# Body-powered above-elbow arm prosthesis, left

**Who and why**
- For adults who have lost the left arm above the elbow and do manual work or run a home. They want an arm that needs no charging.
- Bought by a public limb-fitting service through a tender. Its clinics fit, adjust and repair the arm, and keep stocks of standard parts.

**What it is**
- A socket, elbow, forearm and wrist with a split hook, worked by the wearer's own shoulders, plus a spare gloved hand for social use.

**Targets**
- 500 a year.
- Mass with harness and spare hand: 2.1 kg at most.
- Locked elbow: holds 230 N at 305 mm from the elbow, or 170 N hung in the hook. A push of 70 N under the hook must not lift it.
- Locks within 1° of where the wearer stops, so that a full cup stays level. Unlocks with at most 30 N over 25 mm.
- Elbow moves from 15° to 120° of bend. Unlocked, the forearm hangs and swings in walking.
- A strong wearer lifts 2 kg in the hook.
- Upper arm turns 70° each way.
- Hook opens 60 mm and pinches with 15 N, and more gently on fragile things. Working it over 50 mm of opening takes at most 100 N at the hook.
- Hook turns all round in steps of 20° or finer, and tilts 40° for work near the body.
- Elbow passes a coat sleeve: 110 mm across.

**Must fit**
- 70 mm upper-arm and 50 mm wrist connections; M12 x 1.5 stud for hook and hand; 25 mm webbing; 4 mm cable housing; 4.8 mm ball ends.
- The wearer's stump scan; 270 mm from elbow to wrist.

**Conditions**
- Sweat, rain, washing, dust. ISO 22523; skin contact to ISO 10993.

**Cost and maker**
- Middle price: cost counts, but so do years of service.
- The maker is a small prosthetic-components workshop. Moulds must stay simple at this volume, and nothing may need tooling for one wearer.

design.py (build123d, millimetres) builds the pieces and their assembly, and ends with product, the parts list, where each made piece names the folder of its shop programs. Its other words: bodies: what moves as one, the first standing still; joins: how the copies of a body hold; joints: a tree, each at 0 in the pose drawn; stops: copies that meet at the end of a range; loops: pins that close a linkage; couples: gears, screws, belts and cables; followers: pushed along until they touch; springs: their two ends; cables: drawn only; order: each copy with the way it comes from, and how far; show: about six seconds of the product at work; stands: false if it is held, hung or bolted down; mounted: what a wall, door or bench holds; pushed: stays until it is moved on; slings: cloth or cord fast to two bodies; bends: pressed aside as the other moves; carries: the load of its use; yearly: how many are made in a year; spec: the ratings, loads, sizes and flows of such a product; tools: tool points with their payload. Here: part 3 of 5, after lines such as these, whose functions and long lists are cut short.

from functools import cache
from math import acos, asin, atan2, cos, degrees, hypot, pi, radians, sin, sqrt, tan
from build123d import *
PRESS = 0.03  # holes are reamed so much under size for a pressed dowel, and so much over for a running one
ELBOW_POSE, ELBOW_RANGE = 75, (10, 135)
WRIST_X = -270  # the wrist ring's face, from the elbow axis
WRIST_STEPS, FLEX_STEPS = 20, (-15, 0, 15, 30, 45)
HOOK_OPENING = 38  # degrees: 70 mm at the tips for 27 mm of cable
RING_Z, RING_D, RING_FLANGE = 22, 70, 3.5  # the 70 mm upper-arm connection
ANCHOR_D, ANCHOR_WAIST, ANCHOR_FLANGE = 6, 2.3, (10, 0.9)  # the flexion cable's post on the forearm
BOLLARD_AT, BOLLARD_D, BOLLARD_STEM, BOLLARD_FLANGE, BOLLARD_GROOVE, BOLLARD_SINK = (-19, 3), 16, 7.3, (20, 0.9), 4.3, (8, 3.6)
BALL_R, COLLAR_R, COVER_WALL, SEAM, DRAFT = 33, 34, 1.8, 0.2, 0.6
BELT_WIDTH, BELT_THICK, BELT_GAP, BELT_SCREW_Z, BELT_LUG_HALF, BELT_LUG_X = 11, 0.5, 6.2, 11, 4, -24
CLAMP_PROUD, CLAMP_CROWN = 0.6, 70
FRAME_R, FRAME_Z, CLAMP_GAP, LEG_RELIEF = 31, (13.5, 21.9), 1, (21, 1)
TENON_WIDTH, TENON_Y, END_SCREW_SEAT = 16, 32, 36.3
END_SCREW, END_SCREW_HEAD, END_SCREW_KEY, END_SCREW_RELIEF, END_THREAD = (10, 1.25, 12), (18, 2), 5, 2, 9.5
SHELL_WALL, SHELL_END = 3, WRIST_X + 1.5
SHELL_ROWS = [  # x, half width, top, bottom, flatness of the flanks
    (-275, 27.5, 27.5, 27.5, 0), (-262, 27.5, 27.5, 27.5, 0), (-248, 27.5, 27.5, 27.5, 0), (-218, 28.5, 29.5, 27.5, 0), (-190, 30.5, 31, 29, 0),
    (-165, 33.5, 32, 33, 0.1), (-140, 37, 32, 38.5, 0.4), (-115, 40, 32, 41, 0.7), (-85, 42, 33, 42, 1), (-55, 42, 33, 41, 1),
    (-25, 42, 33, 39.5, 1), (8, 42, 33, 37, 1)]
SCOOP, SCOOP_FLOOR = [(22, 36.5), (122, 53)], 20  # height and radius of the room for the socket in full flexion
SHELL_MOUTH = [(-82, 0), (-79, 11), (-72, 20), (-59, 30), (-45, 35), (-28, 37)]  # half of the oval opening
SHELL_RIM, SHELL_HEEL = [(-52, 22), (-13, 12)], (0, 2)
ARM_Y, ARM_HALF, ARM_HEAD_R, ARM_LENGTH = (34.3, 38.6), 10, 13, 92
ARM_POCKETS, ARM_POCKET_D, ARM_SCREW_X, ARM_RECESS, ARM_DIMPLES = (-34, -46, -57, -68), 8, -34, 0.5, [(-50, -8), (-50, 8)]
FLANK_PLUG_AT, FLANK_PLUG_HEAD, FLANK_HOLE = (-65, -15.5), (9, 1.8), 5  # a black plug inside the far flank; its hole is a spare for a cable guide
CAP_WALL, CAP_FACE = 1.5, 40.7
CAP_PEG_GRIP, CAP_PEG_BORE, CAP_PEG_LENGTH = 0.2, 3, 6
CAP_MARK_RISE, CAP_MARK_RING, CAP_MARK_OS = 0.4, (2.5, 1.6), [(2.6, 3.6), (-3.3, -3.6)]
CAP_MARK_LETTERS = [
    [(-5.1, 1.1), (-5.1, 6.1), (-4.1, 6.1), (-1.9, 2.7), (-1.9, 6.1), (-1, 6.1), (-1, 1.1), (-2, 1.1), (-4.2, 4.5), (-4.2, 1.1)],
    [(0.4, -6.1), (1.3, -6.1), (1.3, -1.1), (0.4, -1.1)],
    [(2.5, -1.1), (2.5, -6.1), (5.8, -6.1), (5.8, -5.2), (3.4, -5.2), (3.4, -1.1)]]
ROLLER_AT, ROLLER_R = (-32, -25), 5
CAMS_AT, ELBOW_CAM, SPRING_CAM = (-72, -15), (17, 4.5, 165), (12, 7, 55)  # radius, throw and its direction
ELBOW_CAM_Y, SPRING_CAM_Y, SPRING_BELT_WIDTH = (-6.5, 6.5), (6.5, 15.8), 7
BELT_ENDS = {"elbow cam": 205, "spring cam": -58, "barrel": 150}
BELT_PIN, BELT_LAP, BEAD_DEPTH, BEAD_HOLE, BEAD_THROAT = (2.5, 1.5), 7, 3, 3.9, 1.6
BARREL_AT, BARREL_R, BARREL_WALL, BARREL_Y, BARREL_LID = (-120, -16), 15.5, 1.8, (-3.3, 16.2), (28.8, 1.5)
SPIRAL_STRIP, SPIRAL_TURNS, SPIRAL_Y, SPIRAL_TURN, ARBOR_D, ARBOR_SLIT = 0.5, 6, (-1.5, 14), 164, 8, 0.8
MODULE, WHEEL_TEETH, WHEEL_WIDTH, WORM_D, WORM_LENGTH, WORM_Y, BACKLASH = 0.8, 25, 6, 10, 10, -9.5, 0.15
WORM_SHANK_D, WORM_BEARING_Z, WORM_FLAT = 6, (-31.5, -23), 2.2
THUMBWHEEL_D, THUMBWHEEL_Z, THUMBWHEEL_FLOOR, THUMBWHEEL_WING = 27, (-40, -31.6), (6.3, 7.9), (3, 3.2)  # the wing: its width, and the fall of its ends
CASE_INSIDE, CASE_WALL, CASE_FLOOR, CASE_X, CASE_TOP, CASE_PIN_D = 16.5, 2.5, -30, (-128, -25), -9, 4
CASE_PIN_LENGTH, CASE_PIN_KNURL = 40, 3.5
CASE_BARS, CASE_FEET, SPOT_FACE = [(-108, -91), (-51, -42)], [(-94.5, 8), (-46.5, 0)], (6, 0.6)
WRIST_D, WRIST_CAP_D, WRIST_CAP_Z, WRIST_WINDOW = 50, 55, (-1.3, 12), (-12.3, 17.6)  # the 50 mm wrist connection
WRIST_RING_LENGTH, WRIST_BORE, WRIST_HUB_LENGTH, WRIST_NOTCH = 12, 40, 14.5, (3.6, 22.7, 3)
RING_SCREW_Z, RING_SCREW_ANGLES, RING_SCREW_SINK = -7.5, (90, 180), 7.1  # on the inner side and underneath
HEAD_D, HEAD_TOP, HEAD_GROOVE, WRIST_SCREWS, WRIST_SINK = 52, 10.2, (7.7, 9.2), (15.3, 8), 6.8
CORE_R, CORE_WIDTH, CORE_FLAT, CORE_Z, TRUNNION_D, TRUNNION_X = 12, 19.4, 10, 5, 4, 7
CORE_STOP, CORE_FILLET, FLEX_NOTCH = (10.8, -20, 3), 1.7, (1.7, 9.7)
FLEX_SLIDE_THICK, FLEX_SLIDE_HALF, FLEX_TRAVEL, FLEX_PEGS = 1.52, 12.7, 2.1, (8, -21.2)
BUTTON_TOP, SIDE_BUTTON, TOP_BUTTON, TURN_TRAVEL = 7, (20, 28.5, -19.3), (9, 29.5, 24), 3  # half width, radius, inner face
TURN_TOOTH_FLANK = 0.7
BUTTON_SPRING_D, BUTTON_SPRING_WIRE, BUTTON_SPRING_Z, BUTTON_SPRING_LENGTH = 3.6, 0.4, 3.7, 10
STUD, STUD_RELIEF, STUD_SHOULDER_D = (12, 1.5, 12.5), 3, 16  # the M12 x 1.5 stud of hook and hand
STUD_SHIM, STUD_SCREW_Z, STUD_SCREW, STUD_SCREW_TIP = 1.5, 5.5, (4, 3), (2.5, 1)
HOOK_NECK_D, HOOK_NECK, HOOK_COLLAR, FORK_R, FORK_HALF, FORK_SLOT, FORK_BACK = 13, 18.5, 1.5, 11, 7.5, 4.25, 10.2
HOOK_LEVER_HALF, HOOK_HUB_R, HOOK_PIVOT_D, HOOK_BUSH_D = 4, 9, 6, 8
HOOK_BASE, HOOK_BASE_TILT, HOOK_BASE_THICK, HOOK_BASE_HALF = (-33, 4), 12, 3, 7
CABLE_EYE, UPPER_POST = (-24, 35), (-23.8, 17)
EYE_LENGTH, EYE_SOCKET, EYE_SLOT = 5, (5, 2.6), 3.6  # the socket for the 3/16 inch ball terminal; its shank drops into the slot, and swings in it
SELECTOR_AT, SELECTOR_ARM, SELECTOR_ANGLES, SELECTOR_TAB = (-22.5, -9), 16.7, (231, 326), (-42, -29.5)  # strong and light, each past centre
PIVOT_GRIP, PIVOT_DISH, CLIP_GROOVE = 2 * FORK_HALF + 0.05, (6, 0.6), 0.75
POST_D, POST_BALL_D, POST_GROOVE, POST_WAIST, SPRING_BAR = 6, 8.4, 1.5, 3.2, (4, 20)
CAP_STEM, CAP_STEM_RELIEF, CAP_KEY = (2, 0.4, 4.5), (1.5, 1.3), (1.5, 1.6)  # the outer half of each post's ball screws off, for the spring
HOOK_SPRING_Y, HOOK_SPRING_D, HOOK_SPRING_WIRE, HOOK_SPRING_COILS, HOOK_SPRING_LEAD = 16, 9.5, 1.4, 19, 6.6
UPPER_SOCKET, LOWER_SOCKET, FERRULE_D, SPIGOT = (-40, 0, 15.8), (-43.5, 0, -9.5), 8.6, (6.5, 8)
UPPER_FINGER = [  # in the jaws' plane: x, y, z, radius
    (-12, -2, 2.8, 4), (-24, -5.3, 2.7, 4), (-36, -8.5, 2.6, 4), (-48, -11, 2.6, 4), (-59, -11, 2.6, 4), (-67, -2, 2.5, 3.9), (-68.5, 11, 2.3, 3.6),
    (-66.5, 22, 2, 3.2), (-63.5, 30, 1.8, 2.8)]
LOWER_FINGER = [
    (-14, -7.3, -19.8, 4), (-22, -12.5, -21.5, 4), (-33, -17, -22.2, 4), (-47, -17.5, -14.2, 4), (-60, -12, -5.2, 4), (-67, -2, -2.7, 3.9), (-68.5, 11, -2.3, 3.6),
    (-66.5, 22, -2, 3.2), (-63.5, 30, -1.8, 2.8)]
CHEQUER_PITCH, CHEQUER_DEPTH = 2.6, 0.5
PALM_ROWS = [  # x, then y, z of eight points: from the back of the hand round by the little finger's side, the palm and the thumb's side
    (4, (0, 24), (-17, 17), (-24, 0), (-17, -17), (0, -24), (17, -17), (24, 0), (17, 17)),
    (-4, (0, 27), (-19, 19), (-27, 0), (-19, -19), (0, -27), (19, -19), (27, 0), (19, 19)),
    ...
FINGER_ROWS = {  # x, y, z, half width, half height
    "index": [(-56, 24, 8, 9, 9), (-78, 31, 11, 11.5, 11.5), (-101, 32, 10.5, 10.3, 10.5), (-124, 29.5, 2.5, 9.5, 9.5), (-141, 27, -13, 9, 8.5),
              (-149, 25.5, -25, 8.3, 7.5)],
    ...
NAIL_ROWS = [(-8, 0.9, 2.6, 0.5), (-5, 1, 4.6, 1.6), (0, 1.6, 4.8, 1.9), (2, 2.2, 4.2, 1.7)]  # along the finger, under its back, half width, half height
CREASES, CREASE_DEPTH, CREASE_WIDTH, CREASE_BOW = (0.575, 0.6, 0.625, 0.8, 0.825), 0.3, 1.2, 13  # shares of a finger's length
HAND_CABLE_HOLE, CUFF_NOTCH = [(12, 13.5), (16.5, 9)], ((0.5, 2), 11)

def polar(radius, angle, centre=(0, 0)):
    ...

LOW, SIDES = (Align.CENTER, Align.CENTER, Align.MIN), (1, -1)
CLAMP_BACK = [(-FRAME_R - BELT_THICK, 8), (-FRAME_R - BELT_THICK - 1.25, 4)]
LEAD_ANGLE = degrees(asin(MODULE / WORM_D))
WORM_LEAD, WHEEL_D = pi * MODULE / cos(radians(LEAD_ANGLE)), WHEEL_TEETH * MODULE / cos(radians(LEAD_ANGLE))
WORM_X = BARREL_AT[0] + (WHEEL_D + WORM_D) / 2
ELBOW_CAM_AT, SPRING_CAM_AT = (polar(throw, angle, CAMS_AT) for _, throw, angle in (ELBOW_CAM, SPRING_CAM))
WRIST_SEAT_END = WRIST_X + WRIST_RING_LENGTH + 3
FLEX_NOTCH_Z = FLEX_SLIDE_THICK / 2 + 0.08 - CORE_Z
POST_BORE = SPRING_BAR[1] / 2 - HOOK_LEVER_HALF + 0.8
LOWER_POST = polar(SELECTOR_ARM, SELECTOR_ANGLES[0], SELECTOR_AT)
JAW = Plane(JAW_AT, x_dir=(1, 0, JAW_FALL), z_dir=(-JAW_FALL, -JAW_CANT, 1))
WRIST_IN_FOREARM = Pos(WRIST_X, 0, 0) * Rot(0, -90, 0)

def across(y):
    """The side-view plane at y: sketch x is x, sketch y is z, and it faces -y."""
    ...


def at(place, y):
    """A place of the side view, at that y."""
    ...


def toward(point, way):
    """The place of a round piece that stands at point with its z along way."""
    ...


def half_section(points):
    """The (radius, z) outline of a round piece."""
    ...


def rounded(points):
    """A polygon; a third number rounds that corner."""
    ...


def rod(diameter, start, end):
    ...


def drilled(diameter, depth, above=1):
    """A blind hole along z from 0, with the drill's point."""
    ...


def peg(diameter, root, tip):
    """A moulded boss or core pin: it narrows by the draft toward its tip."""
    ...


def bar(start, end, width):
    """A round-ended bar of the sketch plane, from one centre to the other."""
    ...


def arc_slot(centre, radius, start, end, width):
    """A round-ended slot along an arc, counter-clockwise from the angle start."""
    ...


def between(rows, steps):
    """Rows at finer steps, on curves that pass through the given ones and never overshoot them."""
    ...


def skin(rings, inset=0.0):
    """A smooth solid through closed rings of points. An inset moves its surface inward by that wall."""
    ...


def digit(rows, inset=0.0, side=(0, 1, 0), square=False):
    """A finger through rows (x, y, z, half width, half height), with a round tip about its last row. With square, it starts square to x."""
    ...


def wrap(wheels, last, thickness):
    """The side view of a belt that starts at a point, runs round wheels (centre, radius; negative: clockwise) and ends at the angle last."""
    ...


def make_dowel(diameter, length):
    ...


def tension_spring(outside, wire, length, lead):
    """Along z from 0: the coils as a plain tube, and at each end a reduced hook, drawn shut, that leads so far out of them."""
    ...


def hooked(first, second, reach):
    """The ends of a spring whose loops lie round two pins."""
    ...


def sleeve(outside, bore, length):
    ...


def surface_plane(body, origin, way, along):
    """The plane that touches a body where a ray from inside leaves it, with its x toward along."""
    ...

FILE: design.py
def make_belt_clamp():
    back = -FRAME_R - BELT_THICK
    with BuildPart() as clamp:
        with Locations((CLAMP_CROWN - COLLAR_R - CLAMP_PROUD, 0, 0)):
            Cylinder(CLAMP_CROWN, RING_Z - SEAM, align=LOW)
        extrude(across(BELT_GAP - 0.15) * rounded([(back, RING_Z), *CLAMP_BACK, (-40, CLAMP_BACK[-1][1]), (-40, RING_Z)]), 2 * BELT_GAP - 0.3, mode=Mode.INTERSECT)
        with Locations(Plane((-COLLAR_R - 0.1, 0, BELT_SCREW_Z), z_dir=(-1, 0, 0))):
            CounterSinkHole(1.7, 3.4, counter_sink_angle=90)
    return clamp.part


# ---------------------------------------------------------------- Forearm


@cache
def forearm_body(inset=0.0):
    """The closed moulding, with its dished top; an inset gives the room in it."""
    rows = between(SHELL_ROWS, 2)
    rows[0][0] += inset
    rows[-1][0] -= inset
    rings = [[Vector(x, half * c * (1 + 0.55 * flat * s * s * abs(c) ** 3), (top if s > 0 else bottom) * s) for c, s in (polar(1, a) for a in range(-90, 270, 15))]
             for x, half, top, bottom, flat in rows]
    (low, narrow), (high, wide) = SCOOP
    cone = Solid.make_cone(narrow + inset, wide + inset, high - low, Plane.XY.offset(low)).rotate(Axis.Y, 90 - ELBOW_RANGE[1])
    dish = (cone + Solid.make_box(70, 120, 60, Plane((-42, -60, 0)))) & Solid.make_box(300, 200, 100, Plane((-200, -100, SCOOP_FLOOR - inset)))
    return skin(rings, inset) - dish


def cap_outline(grow):
    """The hinge arm's head and the root of its bar."""
    with BuildSketch(mode=Mode.PRIVATE) as outline:
        Circle(ARM_HEAD_R + grow)
        Rectangle(40, 2 * (ARM_HALF + grow), align=(Align.MAX, Align.CENTER))
        fillet(outline.vertices().filter_by(lambda v: -20 < v.X < 0), 8 - grow)
    return outline.sketch.face()


def shell_mouth():
    """The oval opening, seen from above."""
    points = [*((x, -y) for x, y in SHELL_MOUTH[:0:-1]), *SHELL_MOUTH]
    corners = [points[-1], (20, points[-1][1]), (20, points[0][1]), points[0]]
    return Face(Wire([Edge.make_spline([Vector(p) for p in points], tangents=[Vector(-1, 0), Vector(1, 0)]),
                      *(Edge.make_line(a, b) for a, b in zip(corners, corners[1:]))]))


def shell_trim():
    """What is cut from the elbow end, seen from the side: the rim, the cap's notch and the heel."""
    (front, rear), low = SHELL_RIM, -ARM_HALF - CAP_WALL - 0.5
    heel = -ARM_HEAD_R - CAP_WALL - 0.6
    return rounded([(front[0], 45), front, rear, (rear[0], low, 2.5), (-8.5, low, 3), (-4.5, heel, 6), (SHELL_HEEL[0], heel, 1),
                    (SHELL_HEEL[1], -50), (25, -50), (25, 45)])


@cache
def case_foot(place):
    """The plane in which the shell's outside lies under a foot of the balancer."""
    return surface_plane(forearm_body(), (*place, -20), (0, 0, -1), (1, 0, 0))


def case_screw_seat(place):
    return case_foot(place).origin + Vector(0, 0, SPOT_FACE[1])

def ring_screw_places():
    """Where the wrist ring's two screws enter the shell, as the wrist sees it."""
    return [toward((*polar(WRIST_CAP_D / 2, angle), RING_SCREW_Z), polar(1, angle)) for angle in RING_SCREW_ANGLES]


@cache
def flank_seat():
    """On the inside of the far flank, facing into the forearm."""
    wall = surface_plane(forearm_body(SHELL_WALL), at(FLANK_PLUG_AT, 0), (0, 1, 0), (1, 0, 0))
    return Plane(wall.origin, x_dir=wall.x_dir, z_dir=-wall.z_dir).offset(0.35)


def make_flank_plug():
    (head, height), shank = FLANK_PLUG_HEAD, FLANK_HOLE / 2 + 0.2
    with BuildPart() as plug:
        revolve(half_section([(0, height), (head / 2, height, 1.4), (head / 2, 0), (shank, 0), (shank, -SHELL_WALL), (shank - 0.4, -SHELL_WALL - 0.4),
                              (0, -SHELL_WALL - 0.4)]))
    return plug.part


def make_forearm_shell():
    with BuildPart() as shell:
        add(forearm_body())
        add(forearm_body(SHELL_WALL), mode=Mode.SUBTRACT)
        extrude(Plane.XY.offset(SCOOP_FLOOR - SHELL_WALL - 1.5) * shell_mouth(), 30, dir=(0, 0, 1), mode=Mode.SUBTRACT)
        extrude(across(50) * shell_trim(), 100, mode=Mode.SUBTRACT)
        split(bisect_by=Plane.YZ.offset(SHELL_END))
        add(rod(WRIST_D, (SHELL_END, 0, 0), (WRIST_SEAT_END, 0, 0)), mode=Mode.SUBTRACT)  # bored for the wrist ring
        with Locations(*(WRIST_IN_FOREARM * place for place in ring_screw_places())):
            CounterSinkHole(1.7, RING_SCREW_SINK / 2, 2 * SHELL_WALL, counter_sink_angle=90)
        add(rod(ANCHOR_D + 0.2, (ARM_SCREW_X, -50, 0), (ARM_SCREW_X, 50, 0)), mode=Mode.SUBTRACT)
        add(rod(BOLLARD_STEM + 0.2, at(BOLLARD_AT, 0), at(BOLLARD_AT, 50)), mode=Mode.SUBTRACT)
        with Locations(flank_seat()):
            Hole(FLANK_HOLE / 2, 2 * SHELL_WALL)
        with BuildSketch(Plane.XY.offset(CASE_FLOOR)):  # for the balancer's thumbwheel and screws
            with Locations((WORM_X, WORM_Y)):
                Circle(THUMBWHEEL_D / 2 + 0.5)
            with Locations(*CASE_FEET):
                Circle(1.7)
        extrude(amount=-20, mode=Mode.SUBTRACT)
        with Locations(*map(case_screw_seat, CASE_FEET)):
            Cylinder(SPOT_FACE[0] / 2, 5, align=(Align.CENTER, Align.CENTER, Align.MAX), mode=Mode.SUBTRACT)
    return shell.part


def pocket_depth(x):
    return 0.7 if x == ARM_SCREW_X else 2


def make_hinge_arm():
    inside, outside = ARM_Y
    with BuildPart() as arm:
        with BuildSketch(across(outside)):
            add(cap_outline(0))
            add(bar((ARM_HALF - ARM_LENGTH, 0), (-30, 0), 2 * ARM_HALF))
        extrude(amount=outside - inside)
        with BuildSketch(across(inside)):  # the tenon
            Circle(ARM_HEAD_R)
            Rectangle(3 * ARM_HEAD_R, TENON_WIDTH - 0.06, mode=Mode.INTERSECT)
        extrude(amount=inside - TENON_Y)
        with BuildSketch(across(inside)):
            add(bar((ARM_POCKETS[-1] - 1, 0), (ARM_POCKETS[0] + 8, 0), 12))
        extrude(amount=-ARM_RECESS, mode=Mode.SUBTRACT)
        for x in ARM_POCKETS:
            add(rod(ARM_POCKET_D, (x, inside, 0), (x, inside + pocket_depth(x), 0)), mode=Mode.SUBTRACT)
        for place in ARM_DIMPLES:
            add(rod(1.5, at(place, inside), at(place, inside + 1.2)), mode=Mode.SUBTRACT)
        for place in ((ARM_SCREW_X, 0), BOLLARD_AT):
            add(rod(4, at(place, inside), at(place, outside)), mode=Mode.SUBTRACT)
        add(rod(END_SCREW_HEAD[0] + 0.5, (0, END_SCREW_SEAT, 0), (0, outside, 0)), mode=Mode.SUBTRACT)
        add(rod(END_SCREW[0] + 0.5, (0, TENON_Y, 0), (0, outside, 0)), mode=Mode.SUBTRACT)
    return arm.part


def make_hinge_cap():
    inside, outside = ARM_Y
    with BuildPart() as cap:
        extrude(across(inside + 0.2) * cap_outline(CAP_WALL + 0.1), inside + 0.2 - CAP_FACE, taper=1)
        fillet(cap.faces().sort_by(Axis.Y)[-1].edges().filter_by(lambda e: e.center().X > -30), 1.8)
        extrude(across(outside + 0.05) * cap_outline(0.1), outside, taper=-1, mode=Mode.SUBTRACT)
        split(bisect_by=Plane.YZ.offset(SHELL_RIM[1][0] + 0.3))
        with Locations((SHELL_RIM[1][0], 0, -ARM_HALF - CAP_WALL), (SHELL_RIM[1][0], 0, ARM_HALF + CAP_WALL)):
            Box(2.6, 100, 2.6, rotation=(0, 45, 0), mode=Mode.SUBTRACT)
        radius, bore, length = (END_SCREW_KEY + CAP_PEG_GRIP) / 2, CAP_PEG_BORE / 2, CAP_PEG_LENGTH
        with Locations(toward((0, outside + 0.05, 0), (0, -1, 0))):  # a hollow peg: the six flats of the end screw's socket bite into it
            add(Solid.revolve(half_section([(bore, 0), (radius, 0), (radius, length - 0.6), (radius - 0.3, length), (bore + 0.1, length)]), 360, Axis.Z))
        with BuildSketch(Plane((0, CAP_FACE - 0.1, 0), x_dir=(0, 0, 1), z_dir=(0, 1, 0))):  # the warning against oil
            for letter in CAP_MARK_LETTERS:
                add(rounded(letter))
            with Locations(*CAP_MARK_OS):
                Circle(CAP_MARK_RING[0])
                Circle(CAP_MARK_RING[1], mode=Mode.SUBTRACT)
        extrude(amount=CAP_MARK_RISE + 0.1)
    return cap.part


# ---------------------------------------------------------------- Balancer


def balancer_case():
    """As moulded: the holes for the three pins are drilled afterwards."""
    front, rear = CASE_X
    outside, height = CASE_INSIDE + CASE_WALL, CASE_TOP - CASE_FLOOR
    lean = height * tan(radians(0.7))
    with BuildPart() as case:
        extrude(Plane.YZ.offset(front) * rounded([(-outside - lean, CASE_FLOOR), (outside + lean, CASE_FLOOR), (outside, CASE_TOP), (CASE_INSIDE + lean, CASE_TOP),
                                                  (CASE_INSIDE, CASE_FLOOR + 2),
                                                  (-CASE_INSIDE, CASE_FLOOR + 2), (-CASE_INSIDE - lean, CASE_TOP), (-outside, CASE_TOP)]), rear - front)
        extrude(across(30) * rounded([(front, CASE_FLOOR), (rear, CASE_FLOOR), (rear - 0.3, ROLLER_AT[1] + 3, 3), (CAMS_AT[0] + 8, CASE_TOP, 20),
                                      (front + 0.5, CASE_TOP, 6)]), 60, mode=Mode.INTERSECT)
        ends = [front - 1, *(x for ends in CASE_BARS for x in ends), rear + 1]
        for start, end in zip(ends[::2], ends[1::2]):  # windows under barrel, cams and roller
            with Locations(((start + end) / 2, 0, CASE_FLOOR)):
                Box(end - start, 2 * CASE_INSIDE, 4.2, mode=Mode.SUBTRACT)
        for place in CASE_FEET:
            sole = case_foot(place)
            add(peg(6.4, (*place, CASE_FLOOR), sole.origin).split(sole.offset(-SHELL_WALL - 0.15), keep=Keep.BOTTOM))
            add(rod(2.3, (*place, CASE_FLOOR + 2), sole.origin), mode=Mode.SUBTRACT)
        for side in (1, -1):  # two fins guide the elbow belt's edges
            with BuildSketch(Plane.XY.offset(CASE_FLOOR + 2)):
                with Locations((CASE_BARS[1][1] - 2.5, side * (BELT_WIDTH / 2 + 0.9))):
                    Rectangle(4.6, 1.9)
            extrude(amount=11, taper=0.7)
        low, high = WORM_BEARING_Z
        with Locations((WORM_X, WORM_Y)):
            add(Solid.revolve(half_section([(0, low), (4.9, low), (5, CASE_FLOOR), (4.85, high), (0, high)]), 360, Axis.Z))
        add(rod(WORM_SHANK_D - 0.4, (WORM_X, WORM_Y, low), (WORM_X, WORM_Y, high)), mode=Mode.SUBTRACT)
    return case.part


def make_balancer_case():
    with BuildPart() as case:
        add(balancer_case())
        add(rod(WORM_SHANK_D, (WORM_X, WORM_Y, -50), (WORM_X, WORM_Y, 0)), mode=Mode.SUBTRACT)
        for place in (ROLLER_AT, CAMS_AT, BARREL_AT):
            add(rod(CASE_PIN_D - PRESS, at(place, -30), at(place, 30)), mode=Mode.SUBTRACT)
    return case.part


def make_case_pin():
    """Its last end is knurled, and bites in the case's wall."""
    return make_dowel(CASE_PIN_D, CASE_PIN_LENGTH)


def make_belt_roller():
    half, rim = CASE_INSIDE - 0.3, BELT_WIDTH / 2 + 1
    with BuildPart() as roller:
        revolve(half_section([(CASE_PIN_D / 2 + 0.05, -half), (3.5, -half), (3.5, -rim), (ROLLER_R, -rim), (ROLLER_R, rim), (3.5, rim), (3.5, half),
                              (CASE_PIN_D / 2 + 0.05, half)]))
    return roller.part


def bead_place(centre, radius, name):
    return polar(radius - BEAD_DEPTH, BELT_ENDS[name], centre)


def belt_keyhole(centre, radius, name, mouth, floor):
    """A core pin for the belt's bead, with a blade for the throat through which the belt leaves it."""
    with BuildSketch(mode=Mode.PRIVATE) as keyhole:
        Circle(BEAD_HOLE / 2)
        Rectangle(BEAD_DEPTH + 0.5, BEAD_THROAT, align=(Align.MIN, Align.CENTER))
    plane = Plane(at(bead_place(centre, radius, name), mouth), x_dir=at(polar(1, BELT_ENDS[name]), 0), z_dir=(0, floor - mouth, 0))
    return Solid.extrude_taper(plane * keyhole.sketch.face(), (0, floor - mouth, 0), DRAFT)


def belt_end(centre, radius, name, way):
    """The side view of a belt's end in its keyhole. The belt leaves it counter-clockwise (1) or clockwise (-1), under its sewn lap."""
    angle, bead = BELT_ENDS[name], bead_place(centre, radius, name)
    with BuildSketch(mode=Mode.PRIVATE) as end:
        add(bar(bead, polar(radius + BELT_THICK, angle, centre), 2 * BELT_THICK))
        add(arc_slot(centre, radius + 1.5 * BELT_THICK, *sorted((angle, angle + way * degrees(BELT_LAP / radius))), BELT_THICK + 0.05))
        with Locations(bead):
            Circle(BELT_PIN[0] / 2 + BELT_THICK)
            Circle(BELT_PIN[1] / 2, mode=Mode.SUBTRACT)
    return end.sketch.face()


def cams_moulding():
    """Two eccentrics on one hub, each cored from its own side, with a keyhole for its belt's bead."""
    web = ELBOW_CAM_Y[1]
    with BuildPart() as cams:
        for name, centre, radius, face in (("elbow cam", ELBOW_CAM_AT, ELBOW_CAM[0], ELBOW_CAM_Y[0]), ("spring cam", SPRING_CAM_AT, SPRING_CAM[0], SPRING_CAM_Y[1])):
            way, bead = (1 if face > web else -1), bead_place(centre, radius, name)
            with Locations(toward(at(centre, web), (0, way, 0))):
                Cone(radius, radius - 0.14, abs(face - web), align=LOW)
            pocket = peg(2 * radius - 4.4, at(centre, face), at(centre, web + way * 1.3))
            add(pocket - [peg(8.2, at(place, web), at(place, face)) for place in (CAMS_AT, bead)], mode=Mode.SUBTRACT)
            add(belt_keyhole(centre, radius, name, face, web), mode=Mode.SUBTRACT)
        add(peg(7.8, at(CAMS_AT, ELBOW_CAM_Y[0]), at(CAMS_AT, 0.3 - CASE_INSIDE)))
        for face in (0.3 - CASE_INSIDE, SPRING_CAM_Y[1]):
            add(peg(CASE_PIN_D - 0.2, at(CAMS_AT, face), at(CAMS_AT, web)), mode=Mode.SUBTRACT)
    return cams.part


def make_balancer_cams():
    with BuildPart() as cams:
        add(cams_moulding())
        add(rod(CASE_PIN_D + 0.1, at(CAMS_AT, -30), at(CAMS_AT, 30)), mode=Mode.SUBTRACT)
    return cams.part


def make_elbow_belt():
    """Drawn about the elbow: from its clamp round the ball and the roller to the first cam."""
    tilt, half = 90 - ELBOW_POSE, BELT_THICK / 2
    turned = lambda place: polar(hypot(*place), degrees(atan2(place[1], place[0])) + tilt)
    ball, lug = BALL_R + 0.05, -FRAME_R
    wheels = [((-ball - half, 1), 0), ((0, 0), ball + half),
              (turned(ROLLER_AT), -ROLLER_R - half - 0.05), (turned(ELBOW_CAM_AT), ELBOW_CAM[0] + half + 0.05)]
    with BuildPart() as belt:
        extrude(across(BELT_WIDTH / 2) * wrap(wheels, BELT_ENDS["elbow cam"] + tilt, BELT_THICK), BELT_WIDTH)
        extrude(across(BELT_WIDTH / 2) * rounded([(lug, 17), (lug - BELT_THICK, 17), (lug - BELT_THICK, 8), (-ball - BELT_THICK, 1), (-ball, 1), (lug, 7.7)]), BELT_WIDTH)
        extrude(across(BELT_WIDTH / 2) * Rot(0, 0, tilt) * belt_end(ELBOW_CAM_AT, ELBOW_CAM[0], "elbow cam", -1), BELT_WIDTH, dir=(0, -1, 0))
        add(rod(3.2, (-40, 0, BELT_SCREW_Z), (-25, 0, BELT_SCREW_Z)), mode=Mode.SUBTRACT)
    return belt.part


def make_spring_belt():
    half, y = BELT_THICK / 2, sum(SPRING_CAM_Y) / 2
    barrel = BARREL_R + half + 0.05
    start = polar(barrel, BELT_ENDS["barrel"], BARREL_AT)
    wheels = [(polar(0.1, BELT_ENDS["barrel"] - 90, start), 0), (BARREL_AT, barrel), (SPRING_CAM_AT, -SPRING_CAM[0] - half - 0.05)]
    with BuildPart() as belt:
        extrude(across(y + SPRING_BELT_WIDTH / 2) * wrap(wheels, BELT_ENDS["spring cam"], BELT_THICK), SPRING_BELT_WIDTH)
        for end in (belt_end(BARREL_AT, BARREL_R, "barrel", 1), belt_end(SPRING_CAM_AT, SPRING_CAM[0], "spring cam", 1)):
            extrude(across(y + SPRING_BELT_WIDTH / 2) * end, SPRING_BELT_WIDTH, dir=(0, -1, 0))
    return belt.part


def make_spring_barrel():
    """A cup about y, open toward the worm wheel. A rib inside it carries the belt's keyhole, and the spring's hook bears on it."""
    mouth, back = BARREL_Y
    inside, bead = BARREL_R - BARREL_WALL, bead_place((0, 0), BARREL_R, "barrel")
    with BuildPart() as barrel:
        with Locations(toward((0, mouth, 0), (0, 1, 0))):
            Cone(BARREL_R + 0.1, BARREL_R - 0.15, back - mouth, align=LOW)
            Cone(inside + 0.2, inside, back - mouth - 2, align=LOW, mode=Mode.SUBTRACT)
        add(peg(2 * BEAD_DEPTH - 0.1, at(bead, back - 1), at(bead, SPIRAL_Y[0])))
        add(belt_keyhole((0, 0), BARREL_R, "barrel", back, SPRING_CAM_Y[0]), mode=Mode.SUBTRACT)
        add(peg(BEAD_DEPTH, at(bead, SPIRAL_Y[0]), at(bead, SPRING_CAM_Y[0] - BARREL_WALL)), mode=Mode.SUBTRACT)
        add(rod(ARBOR_D + 0.1, (0, mouth, 0), (0, back, 0)), mode=Mode.SUBTRACT)
        add(rod(BARREL_LID[0], (0, mouth, 0), (0, mouth + BARREL_LID[1], 0)), mode=Mode.SUBTRACT)
    return barrel.part


def make_barrel_lid():
    """Lies between a step in the barrel and the worm wheel's shoulder."""
    return sleeve(BARREL_LID[0] + 0.08, ARBOR_D + 0.1, BARREL_LID[1])


def make_spiral_spring():
    """Half turns about two centres; its inner end hooks in the arbor's slit, its outer end behind the barrel's rib."""
    first, last = ARBOR_D / 2 + SPIRAL_STRIP, BARREL_R - 2 * BEAD_DEPTH - 0.3
    step = (last - first) / (2 * SPIRAL_TURNS)
    with BuildPart() as spring:
        with BuildSketch(across(SPIRAL_Y[1])):
            for k in range(2 * SPIRAL_TURNS):
                radius, centre = first + step * (k + 0.5), step / 2 * (1 if k % 2 else -1)
                arcs = [Edge.make_three_point_arc(*(polar(r, 180 * k + a, (centre, 0)) for a in (0, 90, 180)))
                        for r in (radius - SPIRAL_STRIP / 2, radius + SPIRAL_STRIP / 2)]
                add(Face(Wire([*arcs, *(Edge.make_line(arcs[0] @ t, arcs[1] @ t) for t in (0, 1))])))
            add(rounded([(CASE_PIN_D / 2 + 0.4, -SPIRAL_STRIP), (first + SPIRAL_STRIP / 2, -SPIRAL_STRIP), (first + SPIRAL_STRIP / 2, 0), (CASE_PIN_D / 2 + 0.4, 0)]))
            add(rounded([(last - SPIRAL_STRIP / 2, 0), (BARREL_R - BARREL_WALL - 0.1, 0), (BARREL_R - BARREL_WALL - 0.1, SPIRAL_STRIP),
                         (last - SPIRAL_STRIP / 2, SPIRAL_STRIP)]))
        extrude(amount=SPIRAL_Y[1] - SPIRAL_Y[0])
    return spring.part


def wheel_blank():
    """Worm wheel and arbor in one, along z; the wheel's middle is at z = 0."""
    half, reach, bore = WHEEL_WIDTH / 2, CASE_INSIDE - 0.2, (CASE_PIN_D + 0.03) / 2
    with BuildPart() as blank:
        revolve(half_section([(bore, -reach - WORM_Y), (ARBOR_D / 2, -reach - WORM_Y), (ARBOR_D / 2, -half), (WHEEL_D / 2 + MODULE, -half), (WHEEL_D / 2 + MODULE, half),
                              (6, half), (6, BARREL_Y[0] - WORM_Y - 0.1), (ARBOR_D / 2, BARREL_Y[0] - WORM_Y - 0.1), (ARBOR_D / 2, reach - WORM_Y),
                              (bore, reach - WORM_Y)]))
    return blank.part


def tooth_gap(turn, z):
    """One gap between involute teeth, turned by so many degrees."""
    pressure = atan2(tan(radians(20)), cos(radians(LEAD_ANGLE)))
    base, root, tip = WHEEL_D / 2 * cos(pressure), WHEEL_D / 2 - 1.25 * MODULE, WHEEL_D / 2 + 1.2 * MODULE
    involute = lambda angle: tan(angle) - angle
    half = lambda r: degrees(pi / 2 / WHEEL_TEETH + BACKLASH / WHEEL_D - involute(pressure) + involute(acos(min(base / r, 1))))
    flanks = [[Vector(*polar(r, turn + side * half(r)), z) for r in (root, WHEEL_D / 2, tip)] for side in (1, -1)]
    return Wire([*(Edge.make_three_point_arc(*flank) for flank in flanks), *(Edge.make_line(flanks[0][k], flanks[1][k]) for k in (0, 2))])


def make_worm_wheel():
    reach = WHEEL_WIDTH / 2 + 0.2
    twist = degrees(2 * reach * tan(radians(LEAD_ANGLE)) / WHEEL_D)
    with BuildPart() as wheel:
        add(wheel_blank())
        with PolarLocations(0, WHEEL_TEETH):
            add(Solid.make_loft([tooth_gap(-twist, -reach), tooth_gap(twist, reach)], ruled=True), mode=Mode.SUBTRACT)
        with Locations((ARBOR_D / 2, SPIRAL_STRIP / 2, SPIRAL_Y[0] - WORM_Y - 0.5)):  # the slit for the spring's hook
            Box(ARBOR_D, ARBOR_SLIT, 30, align=LOW, mode=Mode.SUBTRACT)
    return wheel.part


def worm_blank():
    """Along z, with the middle of its thread at z = 0."""
    half, tip, root = WORM_LENGTH / 2, WORM_D / 2 + MODULE, WORM_D / 2 - 1.25 * MODULE
    shoulder, end, shank = WORM_BEARING_Z[1] - BARREL_AT[1] + 0.05, THUMBWHEEL_Z[0] + 3 - BARREL_AT[1], WORM_SHANK_D / 2 - 0.03
    with BuildPart() as blank:
        revolve(half_section([(0, end), (shank - 0.3, end), (shank, end + 0.3), (shank, shoulder), (root - 0.1, shoulder), (root - 0.1, -half), (tip, -half),
                              (tip, half), (0, half)]))
    return blank.part


def make_worm():
    tip, root, end = WORM_D / 2 + MODULE + 0.2, WORM_D / 2 - 1.25 * MODULE, THUMBWHEEL_Z[0] + 3 - BARREL_AT[1]
    width = lambda r: WORM_LEAD / 4 + (r - WORM_D / 2) * tan(radians(20))
    groove = Solid.sweep(half_section([(root, -width(root)), (tip, -width(tip)), (tip, width(tip)), (root, width(root))]),
                         Edge.make_helix(WORM_LEAD, WORM_LEAD, WORM_D / 2), is_frenet=True)
    with BuildPart() as worm:
        add(worm_blank())
        for k in range(-3, 3):
            add(Pos(0, 0, k * WORM_LEAD) * groove, mode=Mode.SUBTRACT)
        with Locations((WORM_FLAT + 2, 0, end)):
            Box(4, 8, THUMBWHEEL_Z[1] - BARREL_AT[1] - end, align=LOW, mode=Mode.SUBTRACT)
        add(rod(2.5, (0, 0, end), (0, 0, end + 5.5)), mode=Mode.SUBTRACT)
    return worm.part


def make_thumbwheel():
    """The crest of its wing is at z = 0; the worm's flat drives it."""
    height, radius, (floor, back), (wing, fall) = THUMBWHEEL_Z[1] - THUMBWHEEL_Z[0], THUMBWHEEL_D / 2, THUMBWHEEL_FLOOR, THUMBWHEEL_WING
    with BuildPart() as wheel:
        revolve(half_section([(0, 0), (4.5, 0, 0.8), (4.65, floor, 0.8), (radius - 0.05, floor, 0.5), (radius, back), (4.65, back), (4.6, height), (0, height)]))
        with BuildSketch(Plane.XY.offset(floor)):
            SlotOverall(THUMBWHEEL_D - 1.2, wing)
        extrude(amount=-floor, taper=2)
        revolve(half_section([(0, -1), (radius, -1), (radius, fall), (4.5, 0, 12), (0, 0)]), mode=Mode.SUBTRACT)
        revolve(half_section([(0, 0), (2.7, 0), (2.6, 1.5), (1.45, 1.5), (1.45, 3), (0, 3)]), mode=Mode.SUBTRACT)
        with BuildSketch(Plane.XY.offset(3)):
            Circle(WORM_SHANK_D / 2 + 0.02)
            split(bisect_by=Plane.YZ.offset(WORM_FLAT + 0.05), keep=Keep.BOTTOM)
        extrude(amount=height, mode=Mode.SUBTRACT)
    return wheel.part


# ---------------------------------------------------------------- Wrist


def make_wrist_ring():
    """Bonded and screwed into the forearm; its notches lock the wrist's turn"""
    seat, bore, (width, reach, depth) = WRIST_D / 2 - 0.1, WRIST_BORE / 2, WRIST_NOTCH
    flange = WRIST_X - SHELL_END
    with BuildPart() as ring:
        revolve(half_section([(bore + 0.3, -WRIST_RING_LENGTH), (seat - 0.5, -WRIST_RING_LENGTH), (seat, 0.5 - WRIST_RING_LENGTH),
                              (seat, flange), (HEAD_D / 2 - 0.1, flange), (HEAD_D / 2 - 0.1, -0.05), (bore, -0.05), (bore, 0.3 - WRIST_RING_LENGTH)]))
        with BuildSketch():
            with PolarLocations(0, WRIST_STEPS):
                add(bar((bore - 2, 0), (reach - width / 2, 0), width))
        extrude(amount=-depth, mode=Mode.SUBTRACT)
        with Locations(*ring_screw_places()):
            Hole(1.5, (WRIST_CAP_D - WRIST_BORE) / 2 + 1)
    return ring.part


def wrist_screw_places():
    return [(x * WRIST_SCREWS[0], y * WRIST_SCREWS[1]) for x in (1, -1) for y in (1, -1)]


def core_stop_place():
    reach, angle, _ = CORE_STOP
    return reach * sin(radians(angle)), CORE_Z - reach * cos(radians(angle))


def hub_blank():
    journal = WRIST_BORE / 2 - 0.04
    with BuildPart() as blank:
        revolve(half_section([(0, -WRIST_HUB_LENGTH), (journal + 2.5, -WRIST_HUB_LENGTH), (journal + 2.5, -WRIST_RING_LENGTH - 0.05),
                              (journal, -WRIST_RING_LENGTH - 0.05), (journal, -0.4), (journal - 0.4, 0), (0, 0)]))
    return blank.part


def make_wrist_hub():
    """The wrist's plain bearing"""
    with BuildPart() as hub:
        add(hub_blank())
        with BuildSketch():
            RectangleRounded(CORE_WIDTH + 0.4, 29, 3.3)
        extrude(amount=-WRIST_HUB_LENGTH, mode=Mode.SUBTRACT)
        with BuildSketch():
            add(bar((WRIST_NOTCH[1] - WRIST_NOTCH[0] / 2 - TURN_TOOTH_FLANK - TURN_TRAVEL - 0.2, 0), (WRIST_BORE, 0), WRIST_NOTCH[0] + 0.4))
        extrude(amount=-WRIST_NOTCH[2], mode=Mode.SUBTRACT)
        with Locations(*wrist_screw_places()):
            Hole(1.5)
        y, z = core_stop_place()  # the stop pin is shut in by the ring's bore
        add(rod(CORE_STOP[2] - 0.05, (-30, y, z), (30, y, z)), mode=Mode.SUBTRACT)
    return hub.part


def head_blank():
    radius, (low, high) = HEAD_D / 2, HEAD_GROOVE
    with BuildPart() as blank:
        revolve(half_section([(0, 0), (radius, 0), (radius, low), (radius - 0.5, low), (radius - 0.5, high), (radius, high), (radius, HEAD_TOP - 0.7),
                              (radius - 0.7, HEAD_TOP), (0, HEAD_TOP)]))
    return blank.part


def make_wrist_head():
    """Carries the core; the two locks slide in pockets underneath"""
    with BuildPart() as head:
        add(head_blank())
        with BuildSketch():
            with Locations((0, 1.6)):
                RectangleRounded(CORE_WIDTH + 0.2, 31.2, 2.5)
        extrude(amount=HEAD_TOP, mode=Mode.SUBTRACT)
        with BuildSketch():
            half = FLEX_SLIDE_HALF + 0.15
            add(rounded([(-half, -30), (half, -30), (half, 17.2, 3.3), (-half, 17.2, 3.3)]))
        extrude(amount=FLEX_SLIDE_THICK + 0.15, mode=Mode.SUBTRACT)
        with BuildSketch():
            with Locations((0, SIDE_BUTTON[2] + FLEX_TRAVEL)):
                Rectangle(60, 20, align=(Align.CENTER, Align.MAX))
            wide, stop = TOP_BUTTON[0] + 0.2, TOP_BUTTON[2] - TURN_TRAVEL
            add(rounded([(TRUNNION_X + 8, -4.5, 2.5), (stop, -4.5), (stop, -wide, 2.5), (30, -wide), (30, wide), (stop, wide, 2.5), (stop, 4.5),
                         (TRUNNION_X + 8, 4.5, 2.5)]))
        extrude(amount=BUTTON_TOP + 0.2, mode=Mode.SUBTRACT)
        add(rod(TRUNNION_D - PRESS, (-30, 0, CORE_Z), (30, 0, CORE_Z)), mode=Mode.SUBTRACT)
        with Locations(*((*place, HEAD_TOP) for place in wrist_screw_places())):  # the screws are reached under the cap
            CounterSinkHole(1.7, WRIST_SINK / 2, counter_sink_angle=90)
    return head.part


def core_blank():
    """About its pins, which lie along x. The ends of its relief meet the stop pin."""
    reach, stop, pin = CORE_STOP
    spare = degrees(asin(pin / 2 / reach))
    with BuildPart() as core:
        with BuildSketch(Plane.YZ) as outline:
            Circle(CORE_R)
            split(bisect_by=Plane.XZ.offset(-CORE_FLAT), keep=Keep.TOP)
            first, last = stop + FLEX_STEPS[0] - spare - 90, stop + FLEX_STEPS[-1] + spare - 90
            inner = reach - pin / 2 - 0.3
            with BuildLine():
                ThreePointArc(polar(inner, first), polar(inner, (first + last) / 2), polar(inner, last))
                Polyline(polar(inner, last), polar(20, last), polar(20, first), polar(inner, first))
            make_face(mode=Mode.SUBTRACT)
            fillet(outline.vertices().sort_by_distance((0, 0))[:2], CORE_FILLET)
        extrude(amount=CORE_WIDTH / 2, both=True)
    return core.part


def make_wrist_core():
    """Hardened: a tooth between two notches bears 30 N m."""
    width, floor = FLEX_NOTCH
    with BuildPart() as core:
        add(core_blank())
        with BuildSketch(Plane.YZ):  # five notches take the slide
            with Locations(*(Rot(0, 0, step) * Pos(floor, FLEX_NOTCH_Z) for step in FLEX_STEPS)):
                Rectangle(5, width, align=(Align.MIN, Align.CENTER))
        extrude(amount=CORE_WIDTH, both=True, mode=Mode.SUBTRACT)
        Cylinder(STUD[0] / 2, 3 * CORE_R, mode=Mode.SUBTRACT)
        add(rod(STUD_SCREW[0], (0, 0, STUD_SCREW_Z), (0, -CORE_R, STUD_SCREW_Z)), mode=Mode.SUBTRACT)
        for side in (1, -1):
            add(rod(TRUNNION_D + 0.1, (side * (TRUNNION_X - 0.1), 0, 0), (side * CORE_WIDTH, 0, 0)), mode=Mode.SUBTRACT)
    return core.part


def make_stud_shim():
    return sleeve(STUD_SHOULDER_D, STUD[0] + 0.1, STUD_SHIM)


def make_stud_screw():
    """Along z, from its tip."""
    (size, length), (tip, nose) = STUD_SCREW, STUD_SCREW_TIP
    with BuildPart() as screw:
        revolve(half_section([(0, 0), (tip / 2, 0), (tip / 2, nose), (size / 2 - 0.4, nose), (size / 2, nose + 0.4), (size / 2, nose + length), (0, nose + length)]))
        with BuildSketch(Plane.XY.offset(nose + length)):
            RegularPolygon(size / 4, 6, major_radius=False)
        extrude(amount=-1.5, mode=Mode.SUBTRACT)
    return screw.part


def make_flex_slide():
    """A frame round the core: its far edge sits in a notch until the side button is pressed"""
    inside, edge = CORE_WIDTH / 2 + 0.2, FLEX_NOTCH[1] + 0.15
    with BuildPart() as slide:
        with BuildSketch():
            add(rounded([(-FLEX_SLIDE_HALF, -24.2, 4), (FLEX_SLIDE_HALF, -24.2, 4), (FLEX_SLIDE_HALF, 15, 3.5), (-FLEX_SLIDE_HALF, 15, 3.5)]))
            Polygon((-inside, -14.2), (inside, -14.2), (inside, edge), (-inside, edge), align=None, mode=Mode.SUBTRACT)
            with Locations((0, FLEX_PEGS[1])), GridLocations(2 * FLEX_PEGS[0], 1, 2, 1):
                Circle(1, mode=Mode.SUBTRACT)
        extrude(amount=FLEX_SLIDE_THICK)
    return slide.part


def make_side_button():
    half, radius, back = SIDE_BUTTON
    plate = FLEX_SLIDE_THICK + 0.1
    with BuildPart() as button:
        revolve(half_section([(0, 0.1), (radius, 0.1), (radius - 0.1, BUTTON_TOP, 1.2), (0, BUTTON_TOP)]))
        revolve(half_section([(0, 0), (radius - 1.3, 0), (radius - 1.4, BUTTON_TOP - 1.3), (0, BUTTON_TOP - 1.3)]), mode=Mode.SUBTRACT)
        with Locations((0, back, 0)):
            Box(2 * half - 1, 20, 20, align=(Align.CENTER, Align.MAX, Align.CENTER), mode=Mode.INTERSECT)
        for side in (1, -1):  # pegs for the slide, and cheeks for the spring
            x, y = side * FLEX_PEGS[0], FLEX_PEGS[1]
            add(peg(3.1, (x, y, BUTTON_TOP - 1), (x, y, plate)))
            add(rod(2.09, (x, y, 0.1), (x, y, plate)))
            with BuildSketch(Plane.XY.offset(BUTTON_TOP - 1)):
                with Locations((side * (BUTTON_SPRING_D / 2 + 0.8), back)):
                    Rectangle(1.1, radius + back - 1, align=(Align.CENTER, Align.MAX))
            extrude(amount=plate + 1.8 - BUTTON_TOP, taper=DRAFT)
    return button.part


def top_button_casting():
    half, radius, back = TOP_BUTTON
    stem, (width, reach, depth) = TRUNNION_X + 8.4 + TURN_TRAVEL, WRIST_NOTCH
    with BuildPart() as button:
        revolve(half_section([(0, 0.1), (radius, 0.1, 1), (radius, BUTTON_TOP, 2), (0, BUTTON_TOP)]))
        extrude(rounded([(stem, -4.3, 2.5), (back, -4.3), (back, -half, 2.5), (40, -half), (40, half), (back, half, 2.5), (back, 4.3), (stem, 4.3, 2.5)]),
                BUTTON_TOP, mode=Mode.INTERSECT)
        with BuildSketch(Plane.XY.offset(0.1)):  # the tooth that sits in the ring's notches
            add(bar((reach - width / 2 - TURN_TOOTH_FLANK, 0), (reach - width / 2, 0), width - 0.2))
        extrude(amount=0.2 - depth)
    return button.part


def make_top_button():
    with BuildPart() as button:
        add(top_button_casting())
        add(rod(BUTTON_SPRING_D + 0.3, (0, 0, BUTTON_SPRING_Z), (TRUNNION_X + 8 + BUTTON_SPRING_LENGTH, 0, BUTTON_SPRING_Z)), mode=Mode.SUBTRACT)
    return button.part


def make_button_spring():
    return sleeve(BUTTON_SPRING_D, BUTTON_SPRING_D - 2 * BUTTON_SPRING_WIRE, BUTTON_SPRING_LENGTH)


def wrist_cap_windows():
    """The openings for the two buttons."""
    with BuildPart(mode=Mode.PRIVATE) as windows:
        with BuildSketch(Plane.XY.offset(BUTTON_TOP + 0.25)):
            with Locations((0, SIDE_BUTTON[2] + FLEX_TRAVEL + 0.1)):
                Rectangle(2 * SIDE_BUTTON[0] - 0.4, 20, align=(Align.CENTER, Align.MAX))
            Rectangle(40, 2 * TOP_BUTTON[0] + 0.6, align=(Align.MIN, Align.CENTER))
        extrude(amount=-WRIST_CAP_Z[1])
    return windows.part


def make_wrist_cap():
    (low, top), outside, inside = WRIST_CAP_Z, WRIST_CAP_D / 2, HEAD_D / 2
    with BuildPart() as cap:
        revolve(half_section([(0, top), (outside - 0.15, top, 2.5), (outside, low), (inside + 0.2, low), (inside + 0.05, 7.7), (inside - 0.38, 8.6),
                              (inside - 0.4, 9.15), (inside + 0.05, 9.15),
                              (inside, HEAD_TOP - 0.6), (inside - 0.7, HEAD_TOP + 0.05), (0, HEAD_TOP + 0.05)]))
        with BuildSketch():
            with Locations((0, sum(WRIST_WINDOW) / 2)):
                RectangleRounded(CORE_WIDTH + 0.6, WRIST_WINDOW[1] - WRIST_WINDOW[0], 0.8)
        extrude(amount=top, mode=Mode.SUBTRACT)
        add(wrist_cap_windows(), mode=Mode.SUBTRACT)
    return cap.part


# ---------------------------------------------------------------- Hook


def on_base(out, up):
    """A place of the side view, measured from the middle of the fingers' base."""
    return polar(up, 90 - HOOK_BASE_TILT, polar(out, 180 - HOOK_BASE_TILT, HOOK_BASE))


def base_plate(low, high):
    with BuildPart(mode=Mode.PRIVATE) as plate:
        with BuildSketch(Plane(at(on_base(0, (low + high) / 2), 0), x_dir=(0, 1, 0), z_dir=at(polar(1, -HOOK_BASE_TILT), 0))):
            RectangleRounded(2 * HOOK_BASE_HALF, high - low, 2)
        extrude(amount=HOOK_BASE_THICK)
    return plate.part

def ferrule(mouth, length):
    return rod(FERRULE_D, mouth, Vector(mouth) + JAW.x_dir * length)


def fork_slot():
    """The room between the frame's cheeks, in the side view."""
    return rounded([on_base(-HOOK_BASE_THICK, 30), on_base(-HOOK_BASE_THICK, -19), on_base(20, -19), (-60, -60), (FORK_BACK, -60), (FORK_BACK, 32)])


def hook_frame_casting(stock=0.0):
    """As cast; stock is left on the stud and its shoulder."""
    size, _, length = STUD
    back = -HOOK_BASE_THICK
    with BuildPart() as frame:
        with BuildSketch(across(FORK_HALF)):
            Circle(FORK_R)
            add(rounded([(-8, 7.5), (-18.5, -4.5, 6), on_base(back + 1, -7), on_base(0, -7), on_base(0, -18), (-39, -16, 3), (-38.5, -23, 1.5), (-33, -23),
                         (-30, -16.5, 8), (-17, -14), (-2, -14.5, 3), (6, -9)]))
            with Locations((FORK_BACK + 3, 0)):
                Rectangle(FORK_BACK, HOOK_NECK_D, align=(Align.MAX, Align.CENTER))
            add(arc_slot(SELECTOR_AT, SELECTOR_ARM, *SELECTOR_ANGLES, POST_D + 0.04), mode=Mode.SUBTRACT)
        extrude(amount=2 * FORK_HALF)
        extrude(across(FORK_SLOT) * fork_slot(), 2 * FORK_SLOT, mode=Mode.SUBTRACT)
        add(base_plate(-19, -0.2))
        add(ferrule(LOWER_SOCKET, 9.3))
        add(rod(HOOK_NECK_D - 0.2, (FORK_BACK + 2, 0, 0), (HOOK_NECK, 0, 0)))
        add(rod(STUD_SHOULDER_D, (HOOK_NECK - HOOK_COLLAR, 0, 0), (HOOK_NECK + stock, 0, 0)))
        add(rod(size + 2 * stock, (HOOK_NECK, 0, 0), (HOOK_NECK + length + stock, 0, 0)))
    return frame.part


def make_hook_frame():
    size, _, length = STUD
    with BuildPart() as frame:
        add(hook_frame_casting())
        with Locations(toward((HOOK_NECK, 0, 0), (1, 0, 0))):  # the thread's relief and lead-in
            add(Solid.revolve(half_section([(size / 2 - 1.1, 0), (size, 0), (size, STUD_RELIEF), (size / 2 - 1.1, STUD_RELIEF)]), 360, Axis.Z), mode=Mode.SUBTRACT)
            add(Solid.revolve(half_section([(size / 2 - 1, length), (size / 2 + 1, length - 2), (size / 2 + 1, length)]), 360, Axis.Z), mode=Mode.SUBTRACT)
        add(rod(HOOK_PIVOT_D, (0, -20, 0), (0, 20, 0)), mode=Mode.SUBTRACT)
        add(rod(4 - PRESS, at(SELECTOR_AT, -20), at(SELECTOR_AT, 20)), mode=Mode.SUBTRACT)
        with Locations(toward(LOWER_SOCKET, JAW.x_dir)):
            add(drilled(SPIGOT[0], SPIGOT[1] + 0.3), mode=Mode.SUBTRACT)
    return frame.part


def hook_lever_casting():
    """The moving half: hub, heel that stops the opening, cable lever, and the upper finger's base."""
    heel, back = degrees(atan2(HOOK_NECK_D / 2, FORK_BACK)) + HOOK_OPENING, -HOOK_BASE_THICK
    x, z = CABLE_EYE
    with BuildPart() as lever:
        with BuildSketch(across(HOOK_LEVER_HALF)):
            Circle(HOOK_HUB_R)
            add(rounded([polar(5, heel), polar(13.5, heel), (-9, 13, 14), (x + 3.5, z - 10, 10), (x + 2.2, z), (x - 2.2, z), (x - 0.5, 25, 3), on_base(back + 1, 20),
                         on_base(back + 1, 6), (-22, 7, 5), (-7, -5.5)]))
        extrude(amount=2 * HOOK_LEVER_HALF)
        add(base_plate(0.2, 21))
        add(ferrule(UPPER_SOCKET, 11.5))
        add(rod(2 * HOOK_LEVER_HALF + 0.6, (x - EYE_LENGTH / 2, 0, z), (x + EYE_LENGTH / 2, 0, z)))
        split(bisect_by=Plane.XY.offset(z + HOOK_LEVER_HALF - 0.2), keep=Keep.BOTTOM)
    return lever.part


def make_hook_lever():
    (x, z), (socket, depth) = CABLE_EYE, EYE_SOCKET
    with BuildPart() as lever:
        add(hook_lever_casting())
        add(rod(HOOK_BUSH_D, (0, -20, 0), (0, 20, 0)), mode=Mode.SUBTRACT)
        add(rod(SPRING_BAR[0] - PRESS, at(UPPER_POST, -20), at(UPPER_POST, 20)), mode=Mode.SUBTRACT)
        with Locations(toward(UPPER_SOCKET, JAW.x_dir)):
            add(drilled(SPIGOT[0], SPIGOT[1] + 0.3), mode=Mode.SUBTRACT)
        with Locations(toward((x - EYE_LENGTH / 2, 0, z), (1, 0, 0))):
            add(drilled(socket, depth), mode=Mode.SUBTRACT)
        with BuildSketch(Plane.YZ.offset(x)):
            add(bar((0, z), (0, z + socket), EYE_SLOT))
        extrude(amount=EYE_LENGTH / 2 + 1, both=True, mode=Mode.SUBTRACT)
    return lever.part


def chequer(plane, length):
    """Two sets of crossing V-grooves in a face."""
    vee = Plane.XZ * rounded([(0, -CHEQUER_DEPTH), (0.8, 0.8 - CHEQUER_DEPTH), (-0.8, 0.8 - CHEQUER_DEPTH)])
    groove, step = Solid.extrude(Pos(0, -7, 0) * vee, (0, 14, 0)), CHEQUER_PITCH * sqrt(2)
    count = int(length / step / 2)
    return [[plane.location * Pos(k * step, 0, 0) * Rot(0, 0, turn) * groove for k in range(-count, count + 1)] for turn in (45, -45)]


def finger_rows(rows, mouth):
    """A finger's rows, after a straight start at its ferrule."""
    return [*((*(JAW.to_local_coords(Vector(mouth)) - Vector(x, 0, 0)), rows[0][3]) for x in (0, 4)), *rows]


def hook_finger(rows, mouth, side):
    """In the jaws' plane: a round finger with a spigot, flat where it meets the other."""
    root = JAW.to_local_coords(Vector(mouth))
    with BuildPart() as finger:
        add(digit([(*row, row[3]) for row in finger_rows(rows, mouth)], side=(0, 0, 1), square=True))
        add(rod(SPIGOT[0] - 0.1, root - Vector(1, 0, 0), root + Vector(SPIGOT[1], 0, 0)))
        with Locations((-60, 10, side * 0.02)):
            Box(60, 70, 10, align=(Align.CENTER, Align.CENTER, Align.MAX if side > 0 else Align.MIN), mode=Mode.SUBTRACT)
        for grooves in chequer(Plane((-66.8, 12, side * 0.02), x_dir=(0, 1, 0), z_dir=(0, 0, -side)), 30):
            add(grooves, mode=Mode.SUBTRACT)
    return finger.part


def make_upper_finger():
    return hook_finger(UPPER_FINGER, UPPER_SOCKET, 1)


def make_lower_finger():
    low, high = Vector(LOWER_FINGER[3][:3]), Vector(LOWER_FINGER[4][:3])
    way = (high - low + (low - Vector(LOWER_FINGER[2][:3]))).normalized()
    ramp = Plane(low, x_dir=way, z_dir=Vector(0, 0, 1) - way * way.Z).offset(1.9)
    with BuildPart() as finger:
        add(hook_finger(LOWER_FINGER, LOWER_SOCKET, -1))
        add(ramp.location * Solid.extrude(across(8) * rounded([(-12, 0), (14, 0), (32, 8), (-22, 10)]), (0, -16, 0)), mode=Mode.SUBTRACT)
        for grooves in chequer(ramp, 20):
            add(grooves, mode=Mode.SUBTRACT)
    return finger.part


def selector_casting():
    with BuildPart() as selector:
        with BuildSketch(across(HOOK_LEVER_HALF)):
            add(bar(SELECTOR_AT, LOWER_POST, 8))
            add(bar(LOWER_POST, SELECTOR_TAB, 4))
        extrude(amount=2 * HOOK_LEVER_HALF)
        with BuildSketch(across(6)):
            add(bar((Vector(LOWER_POST) * 0.35 + Vector(SELECTOR_TAB) * 0.65), SELECTOR_TAB, 4.6))
        extrude(amount=12)
    return selector.part


def make_spring_selector():
    with BuildPart() as selector:
        add(selector_casting())
        add(rod(4.1, at(SELECTOR_AT, -20), at(SELECTOR_AT, 20)), mode=Mode.SUBTRACT)
        add(rod(SPRING_BAR[0] - PRESS, at(LOWER_POST, -20), at(LOWER_POST, 20)), mode=Mode.SUBTRACT)
    return selector.part


def ball_half(side):
    """The part of a post's ball beyond the spring's groove, about the ball's centre."""
    return Solid.make_sphere(POST_BALL_D / 2).split(Plane.XY.offset(side * POST_GROOVE / 2), keep=Keep.TOP if side > 0 else Keep.BOTTOM)


def make_spring_post():
    """Pressed onto the end of a bar through lever or selector. The spring's eye is slid over its waist from the side."""
    centre = HOOK_SPRING_Y - HOOK_LEVER_HALF
    end = centre + POST_GROOVE / 2
    with BuildPart() as post:
        Cylinder(POST_D / 2, centre - POST_GROOVE / 2, align=LOW)
        with Locations((0, 0, centre)):
            add(ball_half(-1))
        Cylinder(POST_WAIST / 2, end, align=LOW)
        Cylinder((SPRING_BAR[0] - PRESS) / 2, POST_BORE, align=LOW, mode=Mode.SUBTRACT)
        Cylinder(CAP_STEM[0] / 2, end, align=LOW, mode=Mode.SUBTRACT)
    return post.part


def make_spring_cap():
    """About the ball's centre. It is screwed onto its post, and keeps the spring's eye on."""
    (size, _, length), (neck, relief), (key, depth), face = CAP_STEM, CAP_STEM_RELIEF, CAP_KEY, POST_GROOVE / 2
    with BuildPart() as cap:
        add(ball_half(1))
        revolve(half_section([(0, face), (neck / 2, face), (neck / 2, face - relief), (size / 2, face - relief), (size / 2, face - length + 0.25),
                              (size / 2 - 0.25, face - length), (0, face - length)]))
        with BuildSketch(Plane.XY.offset(POST_BALL_D / 2)):
            RegularPolygon(key / 2, 6, major_radius=False)
        extrude(amount=-depth, mode=Mode.SUBTRACT)
    return cap.part


def hook_spring_ends(side):
    return hooked(at(LOWER_POST, side * HOOK_SPRING_Y), at(UPPER_POST, side * HOOK_SPRING_Y), (POST_WAIST + HOOK_SPRING_WIRE) / 2)


def make_hook_spring():
    lower, upper = hook_spring_ends(1)
    return tension_spring(HOOK_SPRING_D, HOOK_SPRING_WIRE, (upper - lower).length, HOOK_SPRING_LEAD)


def make_hook_pivot():
    shank, length, (dish, depth) = HOOK_PIVOT_D / 2 - 0.02, PIVOT_GRIP, PIVOT_DISH
    with BuildPart() as pivot:
        revolve(half_section([(0, 1.8 - depth), (dish / 2, 1.8 - depth), (dish / 2, 1.8), (4.7, 1.8), (5.5, 1), (5.5, 0), (shank, 0), (shank, -length),
                              (2.5, -length), (2.5, -length - CLIP_GROOVE),
                              (shank, -length - CLIP_GROOVE), (shank, -length - 1.5), (shank - 0.4, -length - 1.9), (0, -length - 1.9)]))
    return pivot.part


def make_hook_bush():
    return sleeve(HOOK_BUSH_D + 0.03, HOOK_PIVOT_D + 0.02, 2 * FORK_SLOT - 0.1)


# ---------------------------------------------------------------- Spare hand


@cache
def hand_body(inset, cuff):
    """Palm and five fingers, from the cuff at that x."""
    rows = between([[x, *(v for point in points for v in point)] for x, *points in PALM_ROWS], 2)
    rows[-1][0] += inset / 2
    body = skin([[Vector(row[0], y, z) for y, z in zip(row[1::2], row[2::2])] for row in rows], inset)
    body = body.split(Plane.YZ.offset(cuff), keep=Keep.BOTTOM)
    for rows in FINGER_ROWS.values():
        body += digit(rows, inset)
    return body


def nail(rows):
    """A finger nail, a little proud of the glove."""
    before, tip = Vector(rows[-2][:3]), Vector(rows[-1][:3])
    way = (tip - before).normalized()
    up = Vector(0, 1, 0).cross(way).normalized()
    return digit([(*(tip + way * along + up * (rows[-1][4] - under)), width, height) for along, under, width, height in NAIL_ROWS])


def creases(rows):
    """The wrinkles across the back of a finger's two joints."""
    finger, line = digit(rows), [Vector(row[:3]) for row in between(rows, 8)]
    groove = Pos(0, 0, CREASE_WIDTH / 2 - CREASE_DEPTH - CREASE_BOW) * Rot(-25, 0, 0) * Solid.revolve(
        Plane.XZ * Pos(0, CREASE_BOW) * Face(Wire.make_circle(CREASE_WIDTH / 2)), 50, Axis.X)
    places = [(line[k], line[k + 1] - line[k - 1]) for k in (round(share * (len(line) - 1)) for share in CREASES)]
    return [surface_plane(finger, centre, Vector(0, 1, 0).cross(way), way).location * groove for centre, way in places]


def glove_form(cuff):
    fingers = [rows for name, rows in FINGER_ROWS.items() if name != "thumb"]
    return hand_body(0, cuff) + [nail(rows) for rows in fingers] - [groove for rows in fingers for groove in creases(rows)]


def cuff_notch():
    place, diameter = CUFF_NOTCH
    return rod(diameter, at(place, 15), at(place, 30))
